We need a cap for the solvent bottles that feed liquid chromatographs. Two suction tubes go through it, and the user sets how deep each one hangs. It must let clean air in (0.2 µm filtration) as the pump draws, and keep vapour in when the pump is idle. Labs complain that every bottle change twists their tubing, so that has to stop. Plan on 20,000 a year, and keep parts and assembly under €12 a set.

It goes on GL45 bottles: 45.3 x 4 mm cap thread, neck 44.7 mm over the thread, 30 mm bore. Tubes are 1/8 in, sometimes 1/16 in. Labs also own 1/4-28 flat-bottom fittings and want to use them in our tube ports. Many run only one tube, so the other port must be closable. The air filter gets changed twice a year, without tools and without opening the bottle. People should be able to fit the Luer-lock filters they already stock, and a few will want to connect a Luer-lock gas line, at room pressure, to the air intake.

The smallest bottles are 70 mm across and stand touching, so stay inside 70 mm. The shelf above leaves 95 mm, measured from the cap's lower edge. The cap hangs on its tubes during a bottle change, so no more than 65 g. When priming, the pump pulls up to 350 mL/min, and the bottle shouldn't drop more than 10 kPa below room pressure. Solvents are water, ethanol, methanol and acetonitrile, and nothing they splash on may contaminate them. Rooms run from 5 to 40 °C. It has to close by gloved hand with 2 N·m or less.

**Design reasoning**

## Two turns of thread, no turns of tube

A GL45 cap takes about two turns to close. Tubes clamped in a one-piece cap would take the same two turns. So the cap is split: a collar carries the bottle thread, and a core carries the tubes.

The collar's shoulder pushes down on a flange of the core. With friction of 0.2 on the thread and 0.1 on the shoulder, thrust is torque over about 7 mm: 1.5 N·m gives 210 N and the 2 N·m limit gives 280 N. The shoulder bears on a ring from Ø40.6 to Ø42.4, 117 mm², so it sees 2.4 MPa at most.

The shoulder still drags on the core in the last part of a turn. The core therefore stands 6 mm proud of the collar, where the other hand can hold it once it has flats or a knurl.

## Choices weighed

| Question | Chosen | Rejected, and why |
|---|---|---|
| Closure | collar turning round a core | one-piece cap: winds the tubes two turns |
| Rim seal | thin PTFE lip with an O-ring behind it | bare PTFE face: creeps and has no spring; O-ring on the glass: rubber meets solvent |
| Tube clamp | ferrule squeezed on the tube by a nut | flanged tube ends: depth can't be set |
| Vent position | stack above the middle port | filter at core level: only 14.4 mm is free between the nut heads |
| Filter shape | flat 25 mm disc, 4.6 mm thick | Ø10 cartridge of equal area: 380 / (π x 10) = 12 mm long, plus two 1.5 mm end caps, makes the cap 95.3 mm tall |
| Filter size | 22 mm open | 13 mm filter with 10 mm open: a fifth of the area, so five times the membrane's pressure drop |

## A core that solvent may splash

The core is PTFE. It is about 14.8 cm³, and at 2.2 g/cm³ that is 33 g, half the mass allowance. The collar meets no liquid in normal use, so it is PP. In PTFE it would weigh 2.4 times as much and need machining too, which neither the mass nor the cost aim allows.

The lip is Ø41 and 0.8 mm thick. A 32 x 3 O-ring sits behind it in a 2.5 mm groove, squeezed 17% when the lip is flat. Inside the Ø32.2 groove the core is solid and lands on the rim's inner edge, so extra torque hardly squeezes the ring further. This ring and the vent's are EPDM, which all four solvents leave nearly alone; FKM would swell in methanol and acetonitrile. Each lies behind a PTFE or PP seal, and spills must be wiped off.

Above the flange, a Ø39.8 waist runs in the collar's Ø40.2 opening. A Ø41 bead keeps the two together with 0.9 mm of end play. Warming from 20 to 40 °C grows the waist by about 39.8 x 0.00013 x 20 = 0.1 mm, which the 0.4 mm play takes.

## Gripping a tube on a flat floor

All three ports are 1/4-28, 12 mm apart, with flat floors 8.5 mm below the core's top. Tapping stops 1.4 mm above the floor, leaving room under the tap.

Each ferrule points its cone at the nut. The nut's 23° cone closes the ferrule's tip by 0.3 mm over the last 150° of turn. Then the nut's end lands on the ferrule's base, and further torque presses the base on the floor. That gives one seal on the tube and one on the port.

At 0.4 N·m the thrust is about 0.4 / (0.2 x 0.00635) = 315 N. On the 11.4 mm² floor contact that is 28 MPa, and on the nut's 6.2 mm² landing about 50 MPa. The first is past yield for PTFE and the second for ETFE, so both fluoropolymer faces will bed in.

Ferrules for 1/16 in tube have the same outside and a smaller bore. A blind plug closes an unused port.

## Air in, vapour back

A vent adapter screws into the middle port. Its nose seals on the floor and fixes the gap for a 5 x 3 O-ring at 2.4 mm, a 20% squeeze. Its top is a male Luer lock.

The valve above has a female Luer lock at each end. An EPDM disc, Ø6.8 x 0.5, is bowed 0.3 mm into a Ø5.6 seat by a central pip. Suction pulls its rim off the seat; pressure in the bottle pushes it on. Opening should come near 3 kPa, a force of 0.003 x 24.6 = 0.07 N.

The filter locks on top, so changing it leaves the valve shut on the bottle. The valve's upper end takes the labs' own filters. The filter's upper end has the lock for a gas line, but no fitting yet that clears the shelf.

## Pieces at 20,000 a year

| Piece | Material | Process and what it asks |
|---|---|---|
| Core | PTFE | turned from rod, ports milled in the solid blank, lip turned last; PTFE can't be injection moulded |
| Collar | PP | injection moulded on an unscrewing core; walls near 2 mm, grip band cored from below |
| Tube nuts | acetal | injection moulded; side slides form the thread |
| Ferrules, plug | ETFE | injection moulded; both ferrule bores use one cavity with two core pins |
| Vent adapter, filter base | PP medical | injection moulded; a loose threaded core forms the lock thread and is unscrewed by hand |
| Valve halves, filter cover | PP medical | injection moulded, split under the lugs; 0.3 mm shear joints for ultrasonic welding |
| Valve disc | EPDM | die cut from strip; a plain round |
| O-rings, membrane | EPDM; PTFE on PP backing | bought in stock sizes |

## Order of assembly

1. Heat-seal the membrane on the filter base and weld on the cover.
2. Lay the disc on the valve outlet's pip and weld on the inlet. The spigot's end stops the weld and sets the bow.
3. Stretch the rim O-ring into the core's groove.
4. Warm the collar to 80 °C and press it over the bead.
5. Drop in the ferrules and run in the nuts.
6. Put the O-ring on the adapter and screw it in, then lock on valve and filter.
7. Leak-test, and bag the plug and the two small ferrules.

## Check against the brief

| Target | Verdict |
|---|---|
| GL45 bottle | met: 45.3 x 4 thread, seal 17.9 mm inside the mouth |
| No twisted tubes | met for the free turns; for the last nip and the first loosening the core must be held against up to 0.1 x 210 N x 20.8 mm = 0.44 N·m, less what the rim holds. That grip isn't shown: the proud edge is smooth PTFE and needs flats or a knurl |
| 1/8 and 1/16 in tubes at a set depth | core met: 3.3 mm bores pass 3.18 mm tube; ferrules open: their 0.03 mm play is less than tube and moulding vary, so their bores must be resized for the thickest tube; grip to be tested |
| Own 1/4-28 fittings; closable port | fit met for heads up to 11 mm across, which the valve's ribs leave free; plug's seal to be tested |
| Within 70 mm wide, 95 mm tall | met: 59.9 and 84.9 mm |
| 65 g | met: 54 g with the loose pieces |
| 350 mL/min within 10 kPa | missed when the valve is fitted upside down, see below; otherwise to be tested; estimate 7 kPa at 400 mL/min |
| 0.2 µm filtration | met by the bought membrane; its heat seal to be tested |
| Vapour kept in at rest | missed when a knock snaps the stack or the valve is fitted upside down, see below; otherwise to be tested |
| Filter change, own filters, gas line | fit met for the filters: Luer locks turned by hand, with the valve held still, and 95 - 70.2 - 6.4 = 18.4 mm above the valve for a filter that must lift out under the shelf, so the labs' own are still to be measured; gas line missed as yet: its fitting has only 10 mm of height left under the shelf, so it must be an elbow, with a lock ring that turns by itself because the tubes bar the arm's way round; its height is still to be measured |
| Solvents | met where liquid splashes: PTFE and ETFE; vapour that condenses on the PP and EPDM above the air bore, and any splash up it, to be tested; the O-rings are EPDM and lie behind seals |
| 5 to 40 °C | running fit met; sealing to be tested |
| Closes within 2 N·m | to be tested; planned at 1.5 |
| €12 a set | not costed: machining, moulds, bought pieces and bench time must be priced before release; served by a single machined piece, the shared ferrule cavity, stock rings and a plain die-cut disc |

Weak spots:

- **The stack is no handle.** 6 N sideways at the filter acts 37.5 mm above the lower Luer neck: 6 x 37.5 / 7.5 mm³ = 30 MPa, about where PP yields. A knock could snap it and leave flammable solvent open to the room, so valve outlet and vent adapter must become one moulding, with a thicker stub in a wider middle port. The stub is to be worked out for a hand that grabs the filter, and the core then needs a second tap.
- **The tube nuts want a second nip after a day**, as the ferrules and floors bed in. 0.4 N·m is also a firm twist for fingers on a Ø9.6 head. Either a lower torque must prove to grip and seal, or the nut needs a wider head.
- **The valve fits upside down.** Only its arrows show the way. Turned over, it starves the pump of air and lets vapour out; as part of the adapter it can't be.
- **The filter overhangs the tubes.** They must lean out about 4.4 mm in the 23 mm between nut and filter.
- **The loose mould cores cost bench time**, perhaps 10 s a piece.

The model that follows doesn't have the joined valve and adapter, and that holds up its release. So do the core's missing grip, the ferrules' bores, the price and finding an elbow low enough for the shelf.

design.py (build123d, millimetres) builds the pieces and their assembly, and ends with product, the parts list, where each made piece names the folder of its shop programs. Its other words: bodies: what moves as one, the first standing still; joins: how the copies of a body hold; joints: a tree, each at 0 in the pose drawn; holds_by: the pair that keeps a setting, or hand, or load; stops: copies that meet at the end of a range; order: each copy with the way it comes from, and how far; show: about six seconds of the product at work; beside: lies by the product; limbs: a latch, tab or flap that bends as part of its piece; yearly: how many are made in a year; spec: the ratings, loads, sizes and flows of such a product.

FILE: design.py
"""HPLC solvent bottle cap: GL45, two 1/4-28 tube ports, filtered one-way air inlet."""
from math import asin, pi, radians, tan

from build123d import *


DRAFT = tan(radians(0.6))
UP, DOWN = ((Align.CENTER, Align.CENTER, end) for end in (Align.MIN, Align.MAX))

# Standards
GL45_D, GL45_PITCH = 45.3, 4  # GL45 cap thread
UNF_D, UNF_PITCH, UNF_DRILL = 6.35, 25.4 / 28, 5.5  # 1/4-28 UNF
TUBE, SMALL_TUBE, TUBE_BORE = 25.4 / 8, 25.4 / 16, 3.3  # 1/8 and 1/16 in tube; the bore clears both
LUER_TAPER, LUER_TIP, LUER_MOUTH, LUER_DEPTH = 0.06, 3.95, 4.3, 8  # ISO 80369-7 Luer
LOCK_D, LOCK_CREST, LOCK_LEAD, LOCK_LAND = 8, 7, 5, 0.35  # Luer lock thread, two starts; width of its crest
LOCK_DEPTH, LOCK_PROUD = 6.5, 2.2  # the collar's depth; the cone stands past it
LUG_D, LUG_W, LUG_T = 7.78, 3, 1.2  # Luer lock lugs; thickest, at the thread's crest
LUER_IN = 6.4  # the cones meet 5.8 in, and the lock draws them this far: wedged 0.03 tight
LUG_MID = LUG_T - LOCK_LEAD * asin(LUG_W / LOCK_CREST) / (2 * pi)
FLANK = tan(radians(30))
AIR_BORE = 2.2
SHEAR, WELD_PLAY = 0.3, 0.1  # ultrasonic shear joints, on the diameter: what melts; play of the lead-in

# Collar
COLLAR_H, SKIRT_D, CROWN_D, CROWN_Z = 25, 49.8, 47.6, 21.8
BAND_D, BAND_Z, BAND_TOP = 59.2, 12.8, 19.3
BAND_WALL, ROOF_Z = 1.6, 18.6  # the band is cored from below
RIBS, RIB_R, RIB_END, RIB_Z = 64, 1, 0.6, 3.4
SKIRT_RIB_H, BAND_RIB_H = 0.6, 0.35
FINS, FIN_D, FIN_T, COLLAR_TURN = 8, 56.6, 1.7, 5.5
THREAD_Z = 7  # the mouth is plain up to here, which leaves two turns on the neck
OPENING_D, CEILING_Z, THREAD_H, RECESS_D, MOUTH_D = 40.2, 23.2, 20, 43.8, 45.7

# Core, at its heights in the collar
CORE_D, CORE_TOP, CORE_EDGE, CORE_ROOT = 40, 31, 1, 0.2
BEAD_D, BEAD_Z, BEAD_LAND, BEAD_RAMP = 41, 25.9, 0.4, 0.7
WAIST_D = OPENING_D - 0.4  # the collar runs here
PORT_X = 12
FLANGE_D, FLANGE_T = 42.4, 2  # passes the crests of the GL45 thread
GROOVE_D, GROOVE_W, GROOVE_R = 32.2, 2.5, 0.4  # inside it the solid core lands on the rim and limits the squeeze
LIP_D, LIP_T = 41, 0.8  # sealing lip, pressed on the bottle's rim by the O-ring behind it
PORT_DEPTH, PORT_MOUTH, BORE_MOUTH = 8.5, 7, 3.5  # 1/4-28 flat-bottom port; lead-in for the tube
PORT_THREAD = 7.1  # the tap stops 1.5 pitches above the floor
WELL_D, WELL_H = 10.7, 0.4  # keeps the vent O-ring from spreading
RIM_RING = (32, 3)  # bore and cord; off the bottle it dishes the lip a little, which is drawn flat
GROOVE_Z = CEILING_Z - FLANGE_T - GROOVE_W
CORE_Z = GROOVE_Z - LIP_T
FLOOR_Z = CORE_TOP - PORT_DEPTH
PORTS = [(-PORT_X, CORE_TOP), (0, CORE_TOP - WELL_H), (PORT_X, CORE_TOP)]  # x, and the height of the mouth

# Tube fittings
HEAD_D, HEAD_H, HEAD_EDGE, KNURLS, KNURL_H = 9.6, 10.4, 0.5, 32, 0.3
SHANK_L, FREE_TURNS = 14, 7
FERRULE_D, FERRULE_BASE, FERRULE_PLAY = 5.18, 2.3, 0.03  # a snug slip on its tube
CONE_D, CONE_TIP, CONE_L = 4.3, 3.9, 0.9  # the ferrule's nose
# The nut's steeper cone closes the nose's tip by 0.3, and is drawn so far into it. Then the nut's end
# lands on the ferrule's base: the rest of the torque is plain thrust, and wedges the nut no further.
NUT_MOUTH, NUT_SLOPE, NUT_BORE, NUT_TIP = 4.35, tan(radians(23)), 3.35, 0.5
NUT_CONE = (NUT_MOUTH - NUT_BORE) / 2 / NUT_SLOPE
NUT_Z = FLOOR_Z + FERRULE_BASE
NUT_IN = CORE_TOP - NUT_Z
NUT_CLAMP = round(360 * (CONE_L - (NUT_MOUTH - CONE_TIP) / 2 / NUT_SLOPE) / UNF_PITCH)  # degrees from first touch to tight
NOSE_D, NOSE_L = 5.25, 2.8  # the ends of plug and adapter seal on the port's floor

# Supplied loose, lying behind the cap: a plug for an unused port and ferrules for 1/16 in tube
PLUG_L, PLUG_HEAD, PLUG_BORE, PLUG_FLOOR, SPARES_Y = 10, 6, 3, 1.5, 36

# Vent adapter, from its shoulder
VENT_RING, VENT_GAP = (5, 3), 2.4  # bore and cord; squeezed height, set by the nose on the port's floor
NECK_D = 5.2  # holds the O-ring, with its crown under the shoulder
SHOULDER_D, SHOULDER_H, ADAPTER_D, ADAPTER_H = 8.9, 1, 11.2, 8.5
ADAPTER_FLOOR = ADAPTER_H - LOCK_DEPTH
FLUTES, FLUTE_H, ADAPTER_EDGE = 24, 0.25, 0.4
ADAPTER_Z = CORE_TOP - WELL_H + VENT_GAP
STUB_L = ADAPTER_Z - FLOOR_Z  # 1/4-28 fitting

# Valve halves, from the seam
BODY_D, BODY_L, SEAM, STEP_D, STEP_L, HUB_D, HALF_L = 11.7, 8.3, 0.3, 9, 1.6, 6.4, 16.3
GRIPS, GRIP_D, GRIP_W, GRIP_Z, VALVE_TURN = 8, 12.5, 2.4, 1.2, 59
GRIP_FLANK = 47  # lets the slanted ribs leave a split mould
ARROW_Z, ARROW_L, ARROW_W, ARROW_DEPTH = 3, 2.8, 1.7, 0.25
SPIGOT_D, SOCKET_L, CHAMBER_D, THROAT_D = 9.2, 6.8, 7.2, 3
STOP_D, TRAP_L, WELD_L = 8.4, 1.2, 1  # the spigot's end stops the weld and shuts the flash in
SEAT_D, SEAT_W, SEAT_H = 5.6, 0.5, 1.2  # reaches into the spigot, whose bore centres the disc
WEB_T, PIP_H, REST_R = 1, 0.8, 2  # a web and two rests keep the disc from tipping
DISC_D, DISC_T, DISC_BOW = 6.8, 0.5, 0.3  # 50 Shore A, bowed into its seat: opens near 3 kPa
DISC_FOLD, SUCTION = 12, 0.07  # at full draw: degrees that its rim gives; bar over filter and valve
DISC_Z = SOCKET_L - SEAT_H - DISC_T + DISC_BOW / 2
OUTLET_Z = ADAPTER_Z + ADAPTER_H + LOCK_PROUD - LUER_IN + HALF_L
INLET_Z = OUTLET_Z + SEAM

# Filter, from the underside of its disc
FILTER_D, FILTER_T, FILTER_SEAM, FILTER_EDGE = 29.6, 4.6, 2.2, 0.4
SLEEVE_D, SLEEVE_RIBS, SLEEVE_RIB_D, SLEEVE_RIB_W, INTAKE_D, INTAKE_L = 10.4, 4, 11.1, 0.8, 6.7, 7.8
RIDGE_D, RIDGE_W, RIDGE_H = 20, 0.8, 0.3
MEMBRANE_D, MEMBRANE_T, MEMBRANE_Z, POCKET_D, OPEN_D = 25, 0.2, 2, 25.4, 22  # filter 25, heat-sealed on its ledge
PLATE_T, SPOKES, SPOKE_W, SPOKE_R = 1.5, 12, 0.8, 3.5
WALL_D, WALL_Z, LEAD_H, TRAP_H = 27.6, 3.3, 0.3, 0.3  # the cover shears down this wall until its skirt lands; flash trap
FILTER_Z = INLET_Z + HALF_L - LUER_IN + LOCK_PROUD + LOCK_DEPTH


def turned(*corners, mode=Mode.ADD):
    """Revolves an outline of (diameter, z) or (diameter, z, corner radius) about Z."""
    with BuildSketch(Plane.XZ) as outline:
        Polygon(*[(c[0] / 2, c[1]) for c in corners], align=None)
        for d, z, radius in (c for c in corners if len(c) == 3):
            fillet(outline.vertices().sort_by_distance((d / 2, z, 0))[0], radius)
    revolve(outline.sketch, Axis.Z, mode=mode)


def rib(z0, z1, grow):
    """A round rib with eased ends, wider by grow at its top."""
    low, high = 2 * RIB_R, 2 * RIB_R + grow
    with BuildPart() as rod:
        turned((0, z0), (low / 3, z0), (low, z0 + RIB_END), (high, z1 - RIB_END), (high / 3, z1), (0, z1))
    return rod.part


def flute(d, z0, z1, depth, count):
    """Cuts a straight knurl of vee grooves that deepen upward, for draft."""
    with PolarLocations(d / 2, count, 180 / count), Locations(Location((0, 0, z0), (0, -0.9, 0))):
        Box(depth * 2**0.5, depth * 2**0.5, z1 - z0, rotation=(0, 0, 45), align=UP, mode=Mode.SUBTRACT)


def helix(d, lead, z, width, depth):
    """One turn of a 60 degree thread form, from its base at diameter d inward."""
    with BuildPart() as turn:
        with BuildSketch(Plane.XZ), Locations((d / 2, z)):
            Trapezoid(width, depth, 60, rotation=90, align=(Align.CENTER, Align.MIN))
        sweep(path=Edge.make_helix(lead, lead, d / 2), is_frenet=True)
    return turn.part


def male_luer_lock():
    """Cone and two-start thread, hanging from the floor of their collar; lugs on Y lock in it."""
    tip, depth = -LOCK_DEPTH - LOCK_PROUD, (LOCK_D + 0.2 - LOCK_CREST) / 2
    bearing = tip + LUER_IN - LUG_MID - LOCK_LAND / 2
    with BuildPart() as lock:
        with PolarLocations(0, 2, 90), Locations((0, 0, -LOCK_LEAD), (0, 0, 0)):
            add(helix(LOCK_D + 0.2, LOCK_LEAD, bearing, LOCK_LAND + 2 * FLANK * depth, depth))
        turned((0, 0), (LOCK_D + 1, 0), (LOCK_D + 1, 0.4 - LOCK_DEPTH), (0, 0.4 - LOCK_DEPTH), mode=Mode.INTERSECT)
        root = LUER_TIP - LUER_TAPER * tip
        turned((0, 0.3), (root + 1.2, 0.3), (root + 1.2, 0), (root, 0, 0.4), (LUER_TIP, tip, 0.2), (0, tip))
    return lock.part


def female_luer_lock(mouth, end):
    """Two lugs on Y that lie on the thread's flank, the socket, and the throat below it."""
    flank = [(d / 2, FLANK * (d - LOCK_CREST) / 2 - LUG_MID - LOCK_LEAD / 4) for d in (HUB_D - 1, LUG_D)]
    with BuildPart() as lug:
        with BuildSketch(Plane.XZ):
            Polygon(*flank, *[(r, z + 2) for r, z in flank[::-1]], align=None)
        sweep(path=Edge.make_helix(LOCK_LEAD, LOCK_LEAD / 2, LUG_D / 2), is_frenet=True)
        Box(LUG_W, 2 * LUG_D, LOCK_LEAD, align=DOWN, mode=Mode.INTERSECT)
    with Locations((0, 0, mouth)), PolarLocations(0, 2):
        add(lug.part)
    bottom = mouth - LUER_DEPTH
    turned((0, mouth), (LUER_MOUTH, mouth), (LUER_MOUTH - LUER_TAPER * LUER_DEPTH, bottom),
           (THROAT_D, bottom - 0.4), (THROAT_D, end), (0, end), mode=Mode.SUBTRACT)


def make_collar():
    lean = 2 * DRAFT * (BAND_TOP - BAND_Z)
    skirt = lambda z: SKIRT_D + 2 * DRAFT * z
    hollow = BAND_D - 2 * BAND_WALL
    with BuildPart() as fin:
        with BuildSketch(Plane.XZ):
            with BuildLine():
                crown = RadiusArc((CROWN_D / 2 - 0.5, COLLAR_H), (FIN_D / 2, BAND_TOP), 5.8)
                edge = Line(crown @ 1, (FIN_D / 2 - 0.1, BAND_Z - 0.5))
                foot = RadiusArc(edge @ 1, (SKIRT_D / 2, RIB_Z), 13)
                Polyline(foot @ 1, (CROWN_D / 2 - 0.5, RIB_Z), crown @ 0)
            make_face()
        extrude(amount=FIN_T, both=True)
        with BuildSketch(Plane.YZ):
            side = [(FIN_T / 2 - DRAFT * abs(z - BAND_TOP), z) for z in (0, BAND_TOP, COLLAR_H)]
            Polygon(*side, *[(-y, z) for y, z in side[::-1]], align=None)
        extrude(amount=FIN_D, mode=Mode.INTERSECT)
    with BuildPart() as collar:
        turned((0, BAND_Z), (BAND_D, BAND_Z, 0.3), (BAND_D - lean, BAND_TOP), (FIN_D + 0.4, BAND_TOP),
               (CROWN_D + 0.4, CROWN_Z, 1.5), (CROWN_D, COLLAR_H, 0.4), (0, COLLAR_H))
        with PolarLocations(BAND_D / 2 + BAND_RIB_H - RIB_R, RIBS):
            add(rib(BAND_Z + 0.1, BAND_TOP - 0.1, -lean))
        turned((0, BAND_Z), (hollow, BAND_Z), (hollow - lean, ROOF_Z - 0.7, 0.5), (SKIRT_D, ROOF_Z + 0.6),
               (0, ROOF_Z + 0.6), mode=Mode.SUBTRACT)
        turned((0, 0), (SKIRT_D, 0, 0.8), (skirt(BAND_TOP), BAND_TOP), (0, BAND_TOP))
        with PolarLocations(skirt(RIB_Z) / 2 + SKIRT_RIB_H - RIB_R, RIBS):
            add(rib(RIB_Z, BAND_TOP + 1, skirt(BAND_TOP) - skirt(RIB_Z)))
        with PolarLocations(0, FINS):
            add(fin.part)
        turned((0, 0), (MOUTH_D + 1.2, 0), (MOUTH_D, 0.6), (MOUTH_D - 2 * DRAFT * THREAD_Z, THREAD_Z - 0.3),
               (GL45_D, THREAD_Z), (GL45_D, THREAD_H), (RECESS_D + 0.1, THREAD_H + 1.5),
               (RECESS_D, CEILING_Z, 0.5), (OPENING_D + 0.4, CEILING_Z), (OPENING_D, CEILING_Z + 0.4),
               (OPENING_D, COLLAR_H), (0, COLLAR_H), mode=Mode.SUBTRACT)
    return collar.part


def make_core():
    ramp, flange = BEAD_Z + BEAD_LAND, GROOVE_Z + GROOVE_W
    with BuildPart() as core:
        turned((0, CORE_Z), (LIP_D, CORE_Z), (LIP_D, GROOVE_Z), (GROOVE_D, GROOVE_Z, GROOVE_R), (GROOVE_D, flange, GROOVE_R),
               (FLANGE_D, flange), (FLANGE_D, CEILING_Z), (WAIST_D, CEILING_Z, CORE_ROOT),
               (WAIST_D, BEAD_Z), (BEAD_D, BEAD_Z), (BEAD_D, ramp), (CORE_D, ramp + BEAD_RAMP),
               (CORE_D, CORE_TOP, CORE_EDGE), (WELL_D, CORE_TOP), (WELL_D, CORE_TOP - WELL_H), (0, CORE_TOP - WELL_H))
        for x, mouth in PORTS:
            with Locations((x, 0, mouth)):
                CounterSinkHole(UNF_D / 2, PORT_MOUTH / 2, mouth - CORE_TOP + PORT_THREAD, 90)
                CounterBoreHole(TUBE_BORE / 2, UNF_DRILL / 2, mouth - FLOOR_Z)
            with Locations((x, 0, FLOOR_Z)):
                CounterSinkHole(TUBE_BORE / 2, BORE_MOUTH / 2, 1, 118)
    return core.part


def make_o_ring(bore, cord):
    with BuildPart() as ring:
        Torus((bore + cord) / 2, cord / 2)
    return ring.part


def make_ferrule(tube=TUBE):
    bore, top = tube + FERRULE_PLAY, FERRULE_BASE + CONE_L
    with BuildPart() as ferrule:
        turned((bore, 0), (FERRULE_D, 0), (FERRULE_D, FERRULE_BASE), (CONE_D, FERRULE_BASE), (CONE_TIP, top),
               (bore + 0.15, top), (bore, top - 0.15))
    return ferrule.part


def knurled_screw(tip, shank, head):
    """A 1/4-28 shank that starts with the outline tip, under a knurled head."""
    turned((0, 0), *tip, (UNF_D, shank, 0.3), (HEAD_D - 2 * HEAD_EDGE, shank + 0.05), (HEAD_D, shank + HEAD_EDGE),
           (HEAD_D - 2 * DRAFT * head, shank + head, HEAD_EDGE), (0, shank + head))
    flute(HEAD_D, shank, shank + head + 1, KNURL_H, KNURLS)


def make_tube_nut():
    top, wide = SHANK_L + HEAD_H, NUT_BORE + 0.4
    with BuildPart() as nut:
        knurled_screw([(UNF_DRILL, 0), (UNF_D, NUT_TIP)], SHANK_L, HEAD_H)
        with Locations(*[(0, 0, k * UNF_PITCH) for k in range(FREE_TURNS)]):  # one thread: formed above the port, plain and listed in it
            add(helix(UNF_D + 0.1, UNF_PITCH, NUT_IN, 0.8, 0.5), mode=Mode.SUBTRACT)
        turned((0, 0), (NUT_MOUTH, 0), (NUT_BORE, NUT_CONE), (wide, top - 0.6), (wide + 1.2, top), (0, top), mode=Mode.SUBTRACT)
    return nut.part


def make_plug():
    top = PLUG_L + PLUG_HEAD
    with BuildPart() as plug:
        knurled_screw([(NOSE_D, 0), (NOSE_D, NOSE_L - 0.4), (UNF_D, NOSE_L)], PLUG_L, PLUG_HEAD)
        turned((0, PLUG_FLOOR), (PLUG_BORE, PLUG_FLOOR, 0.5), (PLUG_BORE + 0.6, top), (0, top), mode=Mode.SUBTRACT)
    return plug.part


def make_vent_adapter():
    with BuildPart() as adapter:
        turned((0, -STUB_L), (NOSE_D, -STUB_L), (NOSE_D, NOSE_L - STUB_L - 0.4), (UNF_D, NOSE_L - STUB_L), (UNF_D, -VENT_GAP),
               (NECK_D, 0.5 - VENT_GAP), (NECK_D, 0, 0.5), (SHOULDER_D, 0, 0.15),
               (SHOULDER_D, SHOULDER_H), (ADAPTER_D - 2 * ADAPTER_EDGE, SHOULDER_H), (ADAPTER_D, SHOULDER_H + ADAPTER_EDGE),
               (ADAPTER_D - 2 * DRAFT * ADAPTER_H, ADAPTER_H, 0.3), (LOCK_D + 0.6, ADAPTER_H),
               (LOCK_D, ADAPTER_H - 0.3), (LOCK_D, ADAPTER_FLOOR), (0, ADAPTER_FLOOR))
        flute(ADAPTER_D, SHOULDER_H, ADAPTER_H + 1, FLUTE_H, FLUTES)
        with Locations(Location((0, 0, ADAPTER_FLOOR), (0, 180, 0))):
            add(male_luer_lock())
        Hole(AIR_BORE / 2)
        turned((0, -STUB_L), (AIR_BORE + 2 * DRAFT * STUB_L, -STUB_L), (AIR_BORE, 0), (0, 0), mode=Mode.SUBTRACT)
    return adapter.part


def valve_shell(flow):
    """What both halves share: ribbed body, flow arrow (1: toward the Luer) and female Luer lock."""
    step = BODY_L + STEP_L
    with BuildPart() as shell:
        with BuildSketch(Plane.XY), PolarLocations(GRIP_D / 2, GRIPS):
            Trapezoid(GRIP_W + 2 * tan(radians(GRIP_FLANK)), 1, 90 - GRIP_FLANK, rotation=-90, align=(Align.CENTER, Align.MAX))
        extrude(amount=step)
        turned((0, 0), (GRIP_D - 2 * GRIP_Z, 0), (GRIP_D + 2 * (step - GRIP_Z), step), (0, step), mode=Mode.INTERSECT)
        Cylinder(BODY_D / 2, HALF_L, align=UP)
        turned((GRIP_D + 1, BODY_L - 0.05), (STEP_D, BODY_L + 0.05), (STEP_D, step - 0.1, 0.3), (HUB_D, step, 0.7),
               (HUB_D, HALF_L), (GRIP_D + 1, HALF_L), mode=Mode.SUBTRACT)
        with BuildSketch(Plane.XZ.offset(GRIP_D / 2)), Locations((0, ARROW_Z)):
            half = [(0.3, -ARROW_L / 2), (0.3, 0.2), (ARROW_W / 2, 0.2)]
            Polygon(*half, (0, ARROW_L / 2), *[(-x, z) for x, z in half[::-1]], align=None, rotation=90 - 90 * flow)
        extrude(amount=-ARROW_DEPTH, mode=Mode.SUBTRACT)
        female_luer_lock(HALF_L, SOCKET_L)
    return shell.part


def make_valve_inlet():
    seat, step = SOCKET_L - SEAT_H, SOCKET_L - TRAP_L - WELD_L
    guide, weld = SPIGOT_D + WELD_PLAY, SPIGOT_D - SHEAR
    with BuildPart() as inlet:
        add(valve_shell(-1))
        turned((0, 0), (guide + 0.5, 0), (guide + 2 * DRAFT * step, 0.3), (guide, step - 0.2), (weld, step), (weld, SOCKET_L),
               (0, SOCKET_L), mode=Mode.SUBTRACT)
        turned((SEAT_D - 2 * SEAT_W, SOCKET_L), (SEAT_D - SEAT_W, seat), (SEAT_D + SEAT_W, seat),
               (SEAT_D + 2 * SEAT_W, SOCKET_L))
    return inlet.part


def make_valve_outlet():
    end, pip = -SEAM - SOCKET_L, -SEAM - DISC_Z - DISC_BOW / 2
    with BuildPart() as outlet:
        add(valve_shell(1))
        turned((0, 0), (SPIGOT_D, 0), (SPIGOT_D, end + TRAP_L), (STOP_D, end + TRAP_L), (STOP_D, end), (0, end))
        turned((0, end), (CHAMBER_D, end), (CHAMBER_D - 2 * DRAFT * (SOCKET_L - end), SOCKET_L, 0.5), (0, SOCKET_L),
               mode=Mode.SUBTRACT)
        with BuildSketch(Plane.XY.offset(SOCKET_L)):
            Rectangle(WEB_T + 0.3, CHAMBER_D + 0.6)
            with PolarLocations(REST_R, 2):
                Rectangle(CHAMBER_D / 2 + 0.3 - REST_R, WEB_T + 0.1, align=(Align.MIN, Align.CENTER))
        extrude(amount=pip + PIP_H - SOCKET_L, taper=0.6)
        turned((0, pip), (WEB_T - 0.3, pip), (WEB_T - 0.1, pip + PIP_H), (0, pip + PIP_H))
    return outlet.part


def make_disc(d, thickness):
    with BuildPart() as disc:
        Cylinder(d / 2, thickness, align=UP)
    return disc.part


def make_filter_base():
    lean = 2 * DRAFT * LOCK_DEPTH
    with BuildPart() as base:
        with BuildSketch(Plane.XY), PolarLocations(SLEEVE_RIB_D / 2, SLEEVE_RIBS, 45):  # also the grip for unscrewing its core
            Rectangle(1, SLEEVE_RIB_W, align=(Align.MAX, Align.CENTER))
        extrude(amount=0.8 - LOCK_DEPTH, taper=0.6)
        turned((0, 0), (LOCK_D, 0), (LOCK_D, 0.3 - LOCK_DEPTH), (LOCK_D + 0.6, -LOCK_DEPTH),
               (SLEEVE_D - lean, -LOCK_DEPTH, 0.3), (SLEEVE_D, 0, 0.3), (FILTER_D - 0.3, 0, FILTER_EDGE),
               (FILTER_D, FILTER_SEAM), (WALL_D, FILTER_SEAM), (WALL_D, WALL_Z), (POCKET_D, WALL_Z), (POCKET_D, MEMBRANE_Z),
               (OPEN_D, MEMBRANE_Z), (OPEN_D, PLATE_T), (0, PLATE_T))
        turned((RIDGE_D - 2 * RIDGE_W, 0), (RIDGE_D - 2 * RIDGE_W + 0.3, -RIDGE_H), (RIDGE_D, -RIDGE_H), (RIDGE_D + 0.3, 0))
        with BuildSketch(Plane.XY.offset(PLATE_T)), PolarLocations(SPOKE_R, SPOKES):
            Rectangle(OPEN_D / 2 - SPOKE_R + 0.5, SPOKE_W, align=(Align.MIN, Align.CENTER))
        extrude(amount=MEMBRANE_Z - PLATE_T)
        add(male_luer_lock())
        Hole(AIR_BORE / 2)
    return base.part


def make_filter_cover():
    ceiling, mouth, trap = FILTER_T - PLATE_T, FILTER_T + INTAKE_L, WALL_Z + TRAP_H
    lead, weld, dam, dam_z = WALL_D + WELD_PLAY, WALL_D - SHEAR, POCKET_D - 0.2, MEMBRANE_Z + 2 * MEMBRANE_T
    with BuildPart() as cover:
        turned((0, ceiling), (OPEN_D + 0.6, ceiling, 0.4), (OPEN_D + 1, dam_z), (dam, dam_z), (dam, trap), (weld, trap),
               (weld, FILTER_SEAM + LEAD_H + 0.1), (lead, FILTER_SEAM + LEAD_H), (lead, FILTER_SEAM), (FILTER_D, FILTER_SEAM),
               (FILTER_D - 0.1, FILTER_T, FILTER_EDGE), (INTAKE_D, FILTER_T + 0.3, 0.5), (INTAKE_D, mouth), (0, mouth))
        female_luer_lock(mouth, ceiling)
    return cover.part


if __name__ == "__main__":
    nut, ferrule, small_ferrule = make_tube_nut(), make_ferrule(), make_ferrule(SMALL_TUBE)
    valve, intake = Rot(0, 0, VALVE_TURN), Pos(0, 0, FILTER_Z)
    assembly = Compound(children=[
        Pos() * make_core(),  # Core-1
        Pos(0, 0, GROOVE_Z + GROOVE_W / 2) * make_o_ring(*RIM_RING),  # Rim O-ring-1
        Rot(0, 0, COLLAR_TURN) * make_collar(),  # Collar-1
        *[Pos(x, 0, FLOOR_Z) * ferrule for x in (-PORT_X, PORT_X)],  # Ferrule
        *[Pos(x, 0, NUT_Z) * nut for x in (-PORT_X, PORT_X)],  # Tube nut
        Pos(0, 0, ADAPTER_Z - VENT_GAP / 2) * make_o_ring(*VENT_RING),  # Vent O-ring-1
        Pos(0, 0, ADAPTER_Z) * valve * make_vent_adapter(),  # Vent adapter-1
        Pos(0, 0, OUTLET_Z) * valve * Rot(0, 180, 0) * make_valve_outlet(),  # Valve outlet-1
        Pos(0, 0, INLET_Z + DISC_Z) * valve * make_disc(DISC_D, DISC_T),  # Valve disc-1
        Pos(0, 0, INLET_Z) * valve * make_valve_inlet(),  # Valve inlet-1
        intake * valve * make_filter_base(),  # Filter base-1
        intake * Pos(0, 0, MEMBRANE_Z) * make_disc(MEMBRANE_D, MEMBRANE_T),  # Membrane-1
        intake * make_filter_cover(),  # Filter cover-1
        Pos(0, SPARES_Y, PLUG_L + PLUG_HEAD) * Rot(0, 180, 0) * make_plug(),  # Plug-1
        *[Pos(x, SPARES_Y, 0) * small_ferrule for x in (-PORT_X, PORT_X)],  # Small ferrule
    ])


def unf(male, z0, z1, x=0):
    return {"male": male, "d": UNF_D, "pitch": UNF_PITCH, "from": [x, 0, z0], "to": [x, 0, z1]}


def screw(name, on, x, z, lead, length):
    return {"name": name, "type": "screw", "on": on, "moves": name, "at": [x, 0, z], "axis": [0, 0, 1],
            "pitch": lead, "range": [0, round(360 * length / lead)], "comes_out": True}


def wing(name, way):
    """The half of the valve disc that folds down beside the web."""
    root = way * (WEB_T / 2 + 0.1)
    x0, x1 = sorted((root, way * DISC_D))
    return {"name": name, "of": "Valve disc-1", "box": [[x0, -DISC_D, -DISC_T], [x1, DISC_D, 2 * DISC_T]],
            "at": [root, 0, DISC_T / 2], "axis": [0, way, 0], "range": [0, DISC_FOLD]}


def from_above(*copies, travel=12, **more):
    return {"put": list(copies), "from": [0, 0, 1], "travel": travel, **more}


def tighten(act, joint, grip, at, hold, by, curve):
    return {"act": act, "joint": joint, "from": curve[0][0], "to": 0, "grip": grip, "at": at, "hold": hold,
            "by": by, "curve": curve, "source": "worked"}


END_PLAY = round(BEAD_Z - COLLAR_H, 1)
LOCK_IN, STUB_IN = LUER_IN - LOCK_PROUD, PORT_DEPTH - WELL_H - NOSE_L
NUT_TURN, ADAPTER_TURN, RING_TURN = (round(360 * length / UNF_PITCH) for length in (NUT_IN, STUB_IN, VENT_RING[1] - VENT_GAP))
LOCK_TURN = round(360 * LOCK_IN / LOCK_LEAD)
LUER_CURVE = [[LOCK_TURN, 2], [35, 3], [15, 50], [0, 100]]
TOP_Z = FILTER_Z + FILTER_T + INTAKE_L
OPEN, SHUT = ({"left wing": fold, "right wing": fold} for fold in (DISC_FOLD, 0))
GREY, NATURAL = "#a9a9ad plastic", "#ece8dc plastic"

product = {
    "name": "HPLC solvent bottle cap, GL45, two ports",
    "yearly": 20000,
    "pieces": {
        "Core": {"folder": "core", "material": "PTFE", "finish": "white plastic",
                 "threads": [unf(False, mouth, CORE_TOP - PORT_THREAD, x) for x, mouth in PORTS]},
        "Rim O-ring": {"bought": "ORING %gx%g" % RIM_RING, "material": "rubber EPDM", "finish": "black rubber"},
        "Collar": {"folder": "collar", "material": "PP", "finish": "translucent white plastic",
                   "threads": [{"male": False, "d": GL45_D, "pitch": GL45_PITCH, "from": [0, 0, THREAD_Z], "to": [0, 0, THREAD_H]}]},
        "Ferrule": {"folder": "ferrule", "material": "ETFE", "finish": NATURAL},
        "Tube nut": {"folder": "tube_nut", "material": "acetal (POM)", "finish": "#45b8f2 plastic", "threads": [unf(True, NUT_TIP, NUT_IN)]},
        "Vent O-ring": {"bought": "ORING %gx%g" % VENT_RING, "material": "rubber EPDM", "finish": "black rubber"},
        "Vent adapter": {"folder": "vent_adapter", "material": "PP medical", "finish": "clear", "threads": [unf(True, NOSE_L - STUB_L, -VENT_GAP)]},
        "Valve outlet": {"folder": "valve_outlet", "material": "PP medical", "finish": GREY},
        "Valve disc": {"folder": "valve_disc", "material": "rubber EPDM", "finish": "black rubber"},
        "Valve inlet": {"folder": "valve_inlet", "material": "PP medical", "finish": GREY},
        "Filter base": {"folder": "filter_base", "material": "PP medical", "finish": "frosted clear"},
        "Membrane": {"bought": "porous PTFE filter membrane on PP backing, 25 mm, 0.2 um", "material": "PTFE", "finish": "white plastic", "grams": 0.05},
        "Filter cover": {"folder": "filter_cover", "material": "PP medical", "finish": "frosted clear"},
        "Plug": {"folder": "plug", "material": "ETFE", "finish": NATURAL, "threads": [unf(True, NOSE_L, PLUG_L - 1)]},
        "Small ferrule": {"folder": "small_ferrule", "material": "ETFE", "finish": NATURAL},
    },
    "beside": ["Plug-1", "Small ferrule-1", "Small ferrule-2"],
    "bodies": {
        "core": ["Core-1", "Rim O-ring-1", "Ferrule-1", "Ferrule-2"],
        "collar": ["Collar-1"],
        "left nut": ["Tube nut-1"],
        "right nut": ["Tube nut-2"],
        "adapter": ["Vent adapter-1", "Vent O-ring-1"],
        "valve": ["Valve outlet-1", "Valve disc-1", "Valve inlet-1"],
        "filter": ["Filter base-1", "Membrane-1", "Filter cover-1"],
    },
    "joins": [
        # Ultrasonic shear joints; the halves are drawn as moulded, so what melts overlaps
        ["Valve inlet-1", "Valve outlet-1", "weld"],
        ["Filter cover-1", "Filter base-1", "weld"],
        ["Membrane-1", "Filter base-1", "weld"],  # its PP backing is heat-sealed all round
        ["Collar-1", "Core-1", "snap"],  # snapped over the bead, under which it spins freely
    ],
    "joints": [
        {"name": "collar", "type": "turn-slide", "on": "core", "moves": "collar", "at": [0, 0, CEILING_Z], "axis": [0, 0, 1],
         "range": [0, END_PLAY], "holds_by": "load"},
        screw("left nut", "core", -PORT_X, CORE_TOP, UNF_PITCH, NUT_IN) | {"holds_by": ["Tube nut-1", "Ferrule-1"]},
        screw("right nut", "core", PORT_X, CORE_TOP, UNF_PITCH, NUT_IN) | {"holds_by": ["Tube nut-2", "Ferrule-2"]},
        screw("adapter", "core", 0, CORE_TOP, UNF_PITCH, STUB_IN),
        # The lock thread draws each taper in until it wedges, wherever its sizes put that
        screw("valve", "adapter", 0, ADAPTER_Z + ADAPTER_H, LOCK_LEAD, LOCK_IN) | {"holds_by": ["Valve outlet-1", "Vent adapter-1"]},
        screw("filter", "valve", 0, INLET_Z + HALF_L, LOCK_LEAD, LOCK_IN) | {"holds_by": ["Filter base-1", "Valve inlet-1"]},
    ],
    "stops": [
        {"joint": "collar.slide", "at": 0, "between": ["Collar-1", "Core-1"]},
        {"joint": "collar.slide", "at": END_PLAY, "between": ["Collar-1", "Core-1"]},
        {"joint": "left nut", "at": 0, "between": ["Tube nut-1", "Ferrule-1"]},
        {"joint": "right nut", "at": 0, "between": ["Tube nut-2", "Ferrule-2"]},
        {"joint": "adapter", "at": 0, "between": ["Vent adapter-1", "Core-1"]},
    ],
    "limbs": [wing("left wing", -1), wing("right wing", 1)],
    "order": [
        {"put": ["Core-1"]},
        {"put": ["Rim O-ring-1"], "from": [0, 0, -1], "travel": 5},  # stretched over the lip
        from_above("Collar-1", travel=35),  # warmed to 80 C, so that it passes the soft bead without shaving it
        from_above("Ferrule-1", "Ferrule-2"),
        from_above("Tube nut-1", "Tube nut-2"),
        {"group": "vent", "steps": [{"put": ["Vent adapter-1"]}, {"put": ["Vent O-ring-1"], "from": [0, 0, -1], "travel": 12}]},
        from_above("@vent"),
        {"group": "valve", "steps": [{"put": ["Valve outlet-1"]}, from_above("Valve disc-1"), from_above("Valve inlet-1")]},
        from_above("@valve", lead=LOCK_LEAD, at=[0, 0, 0]),
        {"group": "filter", "steps": [{"put": ["Filter base-1"]}, from_above("Membrane-1"), from_above("Filter cover-1")]},
        from_above("@filter", lead=LOCK_LEAD, at=[0, 0, 0]),
        from_above("Plug-1", "Small ferrule-1", "Small ferrule-2"),
    ],
    "show": [
        {"move": {"left nut": 1260, "right nut": 1260}, "seconds": 1},
        {"move": {"left nut": 0, "right nut": 0}, "seconds": 1},
        {"move": {"filter": LOCK_TURN}, "seconds": 0.8},
        {"move": {"filter": 0}, "seconds": 0.8},
        {"move": {"collar.turn": -720}, "seconds": 2},
        {"move": OPEN, "seconds": 0.4},
        {"move": SHUT, "seconds": 0.4},
    ],
    "spec": {
        "size": [60, 60, 85],
        "grams": 54,
        "mates": [["Collar-1", "GL45 cap"], ["Core-1", "1/4-28 port"], ["Tube nut-1", "1/4-28 fitting"],
                  ["Plug-1", "1/4-28 fitting"], ["Vent adapter-1", "1/4-28 fitting"], ["Vent adapter-1", "luer male lock"],
                  ["Valve outlet-1", "luer female lock"], ["Valve inlet-1", "luer female lock"],
                  ["Filter base-1", "luer male lock"], ["Filter base-1", "filter 25"], ["Membrane-1", "filter disc 25"],
                  ["Filter cover-1", "luer female lock"]],
        # By splashes; the last three by vapour only. The lip shields the rim O-ring, the adapter's nose the vent O-ring
        "wetted": ["Core-1", "Ferrule-1", "Ferrule-2", "Small ferrule-1", "Small ferrule-2", "Plug-1",
                   "Vent adapter-1", "Valve outlet-1", "Valve disc-1"],
        "meets": ["water", "ethanol", "methanol", "acetonitrile"],
        "range_c": [5, 40],
        # 400 mL/min by suction: 3 kPa open the disc, the rest drives the air; tubes or the plug close the other ports
        "flows": [{"of": "air", "bar": SUCTION, "in": [0, 0, TOP_Z - 1], "out": [0, 0, CORE_Z + 1], "open": OPEN, "shut": SHUT}],
        "loads": [{"joint": "left nut", "newton_metres": 0.4}, {"joint": "adapter", "newton_metres": 0.22},
                  {"joint": "filter", "newton_metres": 0.1}, {"in": "Valve outlet-1", "bar": 1.03}],
        "acts": [
            {"act": "push the tube through the loose fitting", "mate": "1/8 in tube", "from": 0, "to": 200, "grip": "Tube nut-1",
             "at": [-PORT_X, 0, NUT_Z + SHANK_L + HEAD_H], "hold": "Core-1", "by": ["the curved tube rubs in the bores"],
             "curve": [[0, 0], [25, 0.2], [35, 0.4], [200, 0.4]], "source": "estimate"},
            tighten("fitting nut", "left nut", "Tube nut-1", [-PORT_X, -HEAD_D / 2, NUT_Z + SHANK_L + HEAD_H / 2], "Core-1",
                    [["Tube nut-1", "Ferrule-1"], ["Tube nut-1", "Core-1"]], [[NUT_TURN, 5], [NUT_CLAMP, 10], [20, 120], [0, 400]]),
            tighten("screw the adapter on its O-ring", "adapter", "Vent adapter-1", [0, -ADAPTER_D / 2, ADAPTER_Z + ADAPTER_H / 2], "Core-1",
                    [["Vent adapter-1", "Vent O-ring-1"], ["Vent adapter-1", "Core-1"]], [[ADAPTER_TURN, 5], [RING_TURN, 8], [RING_TURN / 2, 40], [15, 110], [0, 220]]),
            tighten("luer lock", "valve", "Valve inlet-1", [0, 0, INLET_Z + BODY_L / 2], "Core-1",
                    [["Valve outlet-1", "Vent adapter-1"]], LUER_CURVE),
            tighten("luer lock", "filter", "Filter base-1", [0, -FILTER_D / 2, FILTER_Z + FILTER_SEAM / 2], "Valve inlet-1",
                    [["Filter base-1", "Valve inlet-1"]], LUER_CURVE),
            {"act": "screw cap", "mate": "GL45 neck", "from": 0, "to": 720, "grip": "Collar-1", "at": [0, -BAND_D / 2, BAND_Z + 3],
             "hold": "Core-1", "by": [["Collar-1", "Core-1"], "Rim O-ring-1", "the bottle's thread and rim"],
             "curve": [[0, 10], [680, 20], [700, 600], [720, 1500]], "source": "worked"},
            {"act": "screw cap open", "mate": "GL45 neck", "from": 720, "to": 0, "grip": "Collar-1", "at": [0, -BAND_D / 2, BAND_Z + 3],
             "hold": "Core-1", "by": [["Collar-1", "Core-1"], "Rim O-ring-1", "the bottle's thread and rim"],
             "curve": [[720, 750], [700, 300], [680, 20], [0, 10]], "source": "worked"},
            {"act": "lift", "mate": "bench", "from": 0, "to": 250, "grip": "Collar-1", "at": [0, -BAND_D / 2, BAND_Z + 3],
             "by": ["weight"], "curve": [[0, 0.5], [250, 0.5]], "source": "worked"},
        ],
    },
}
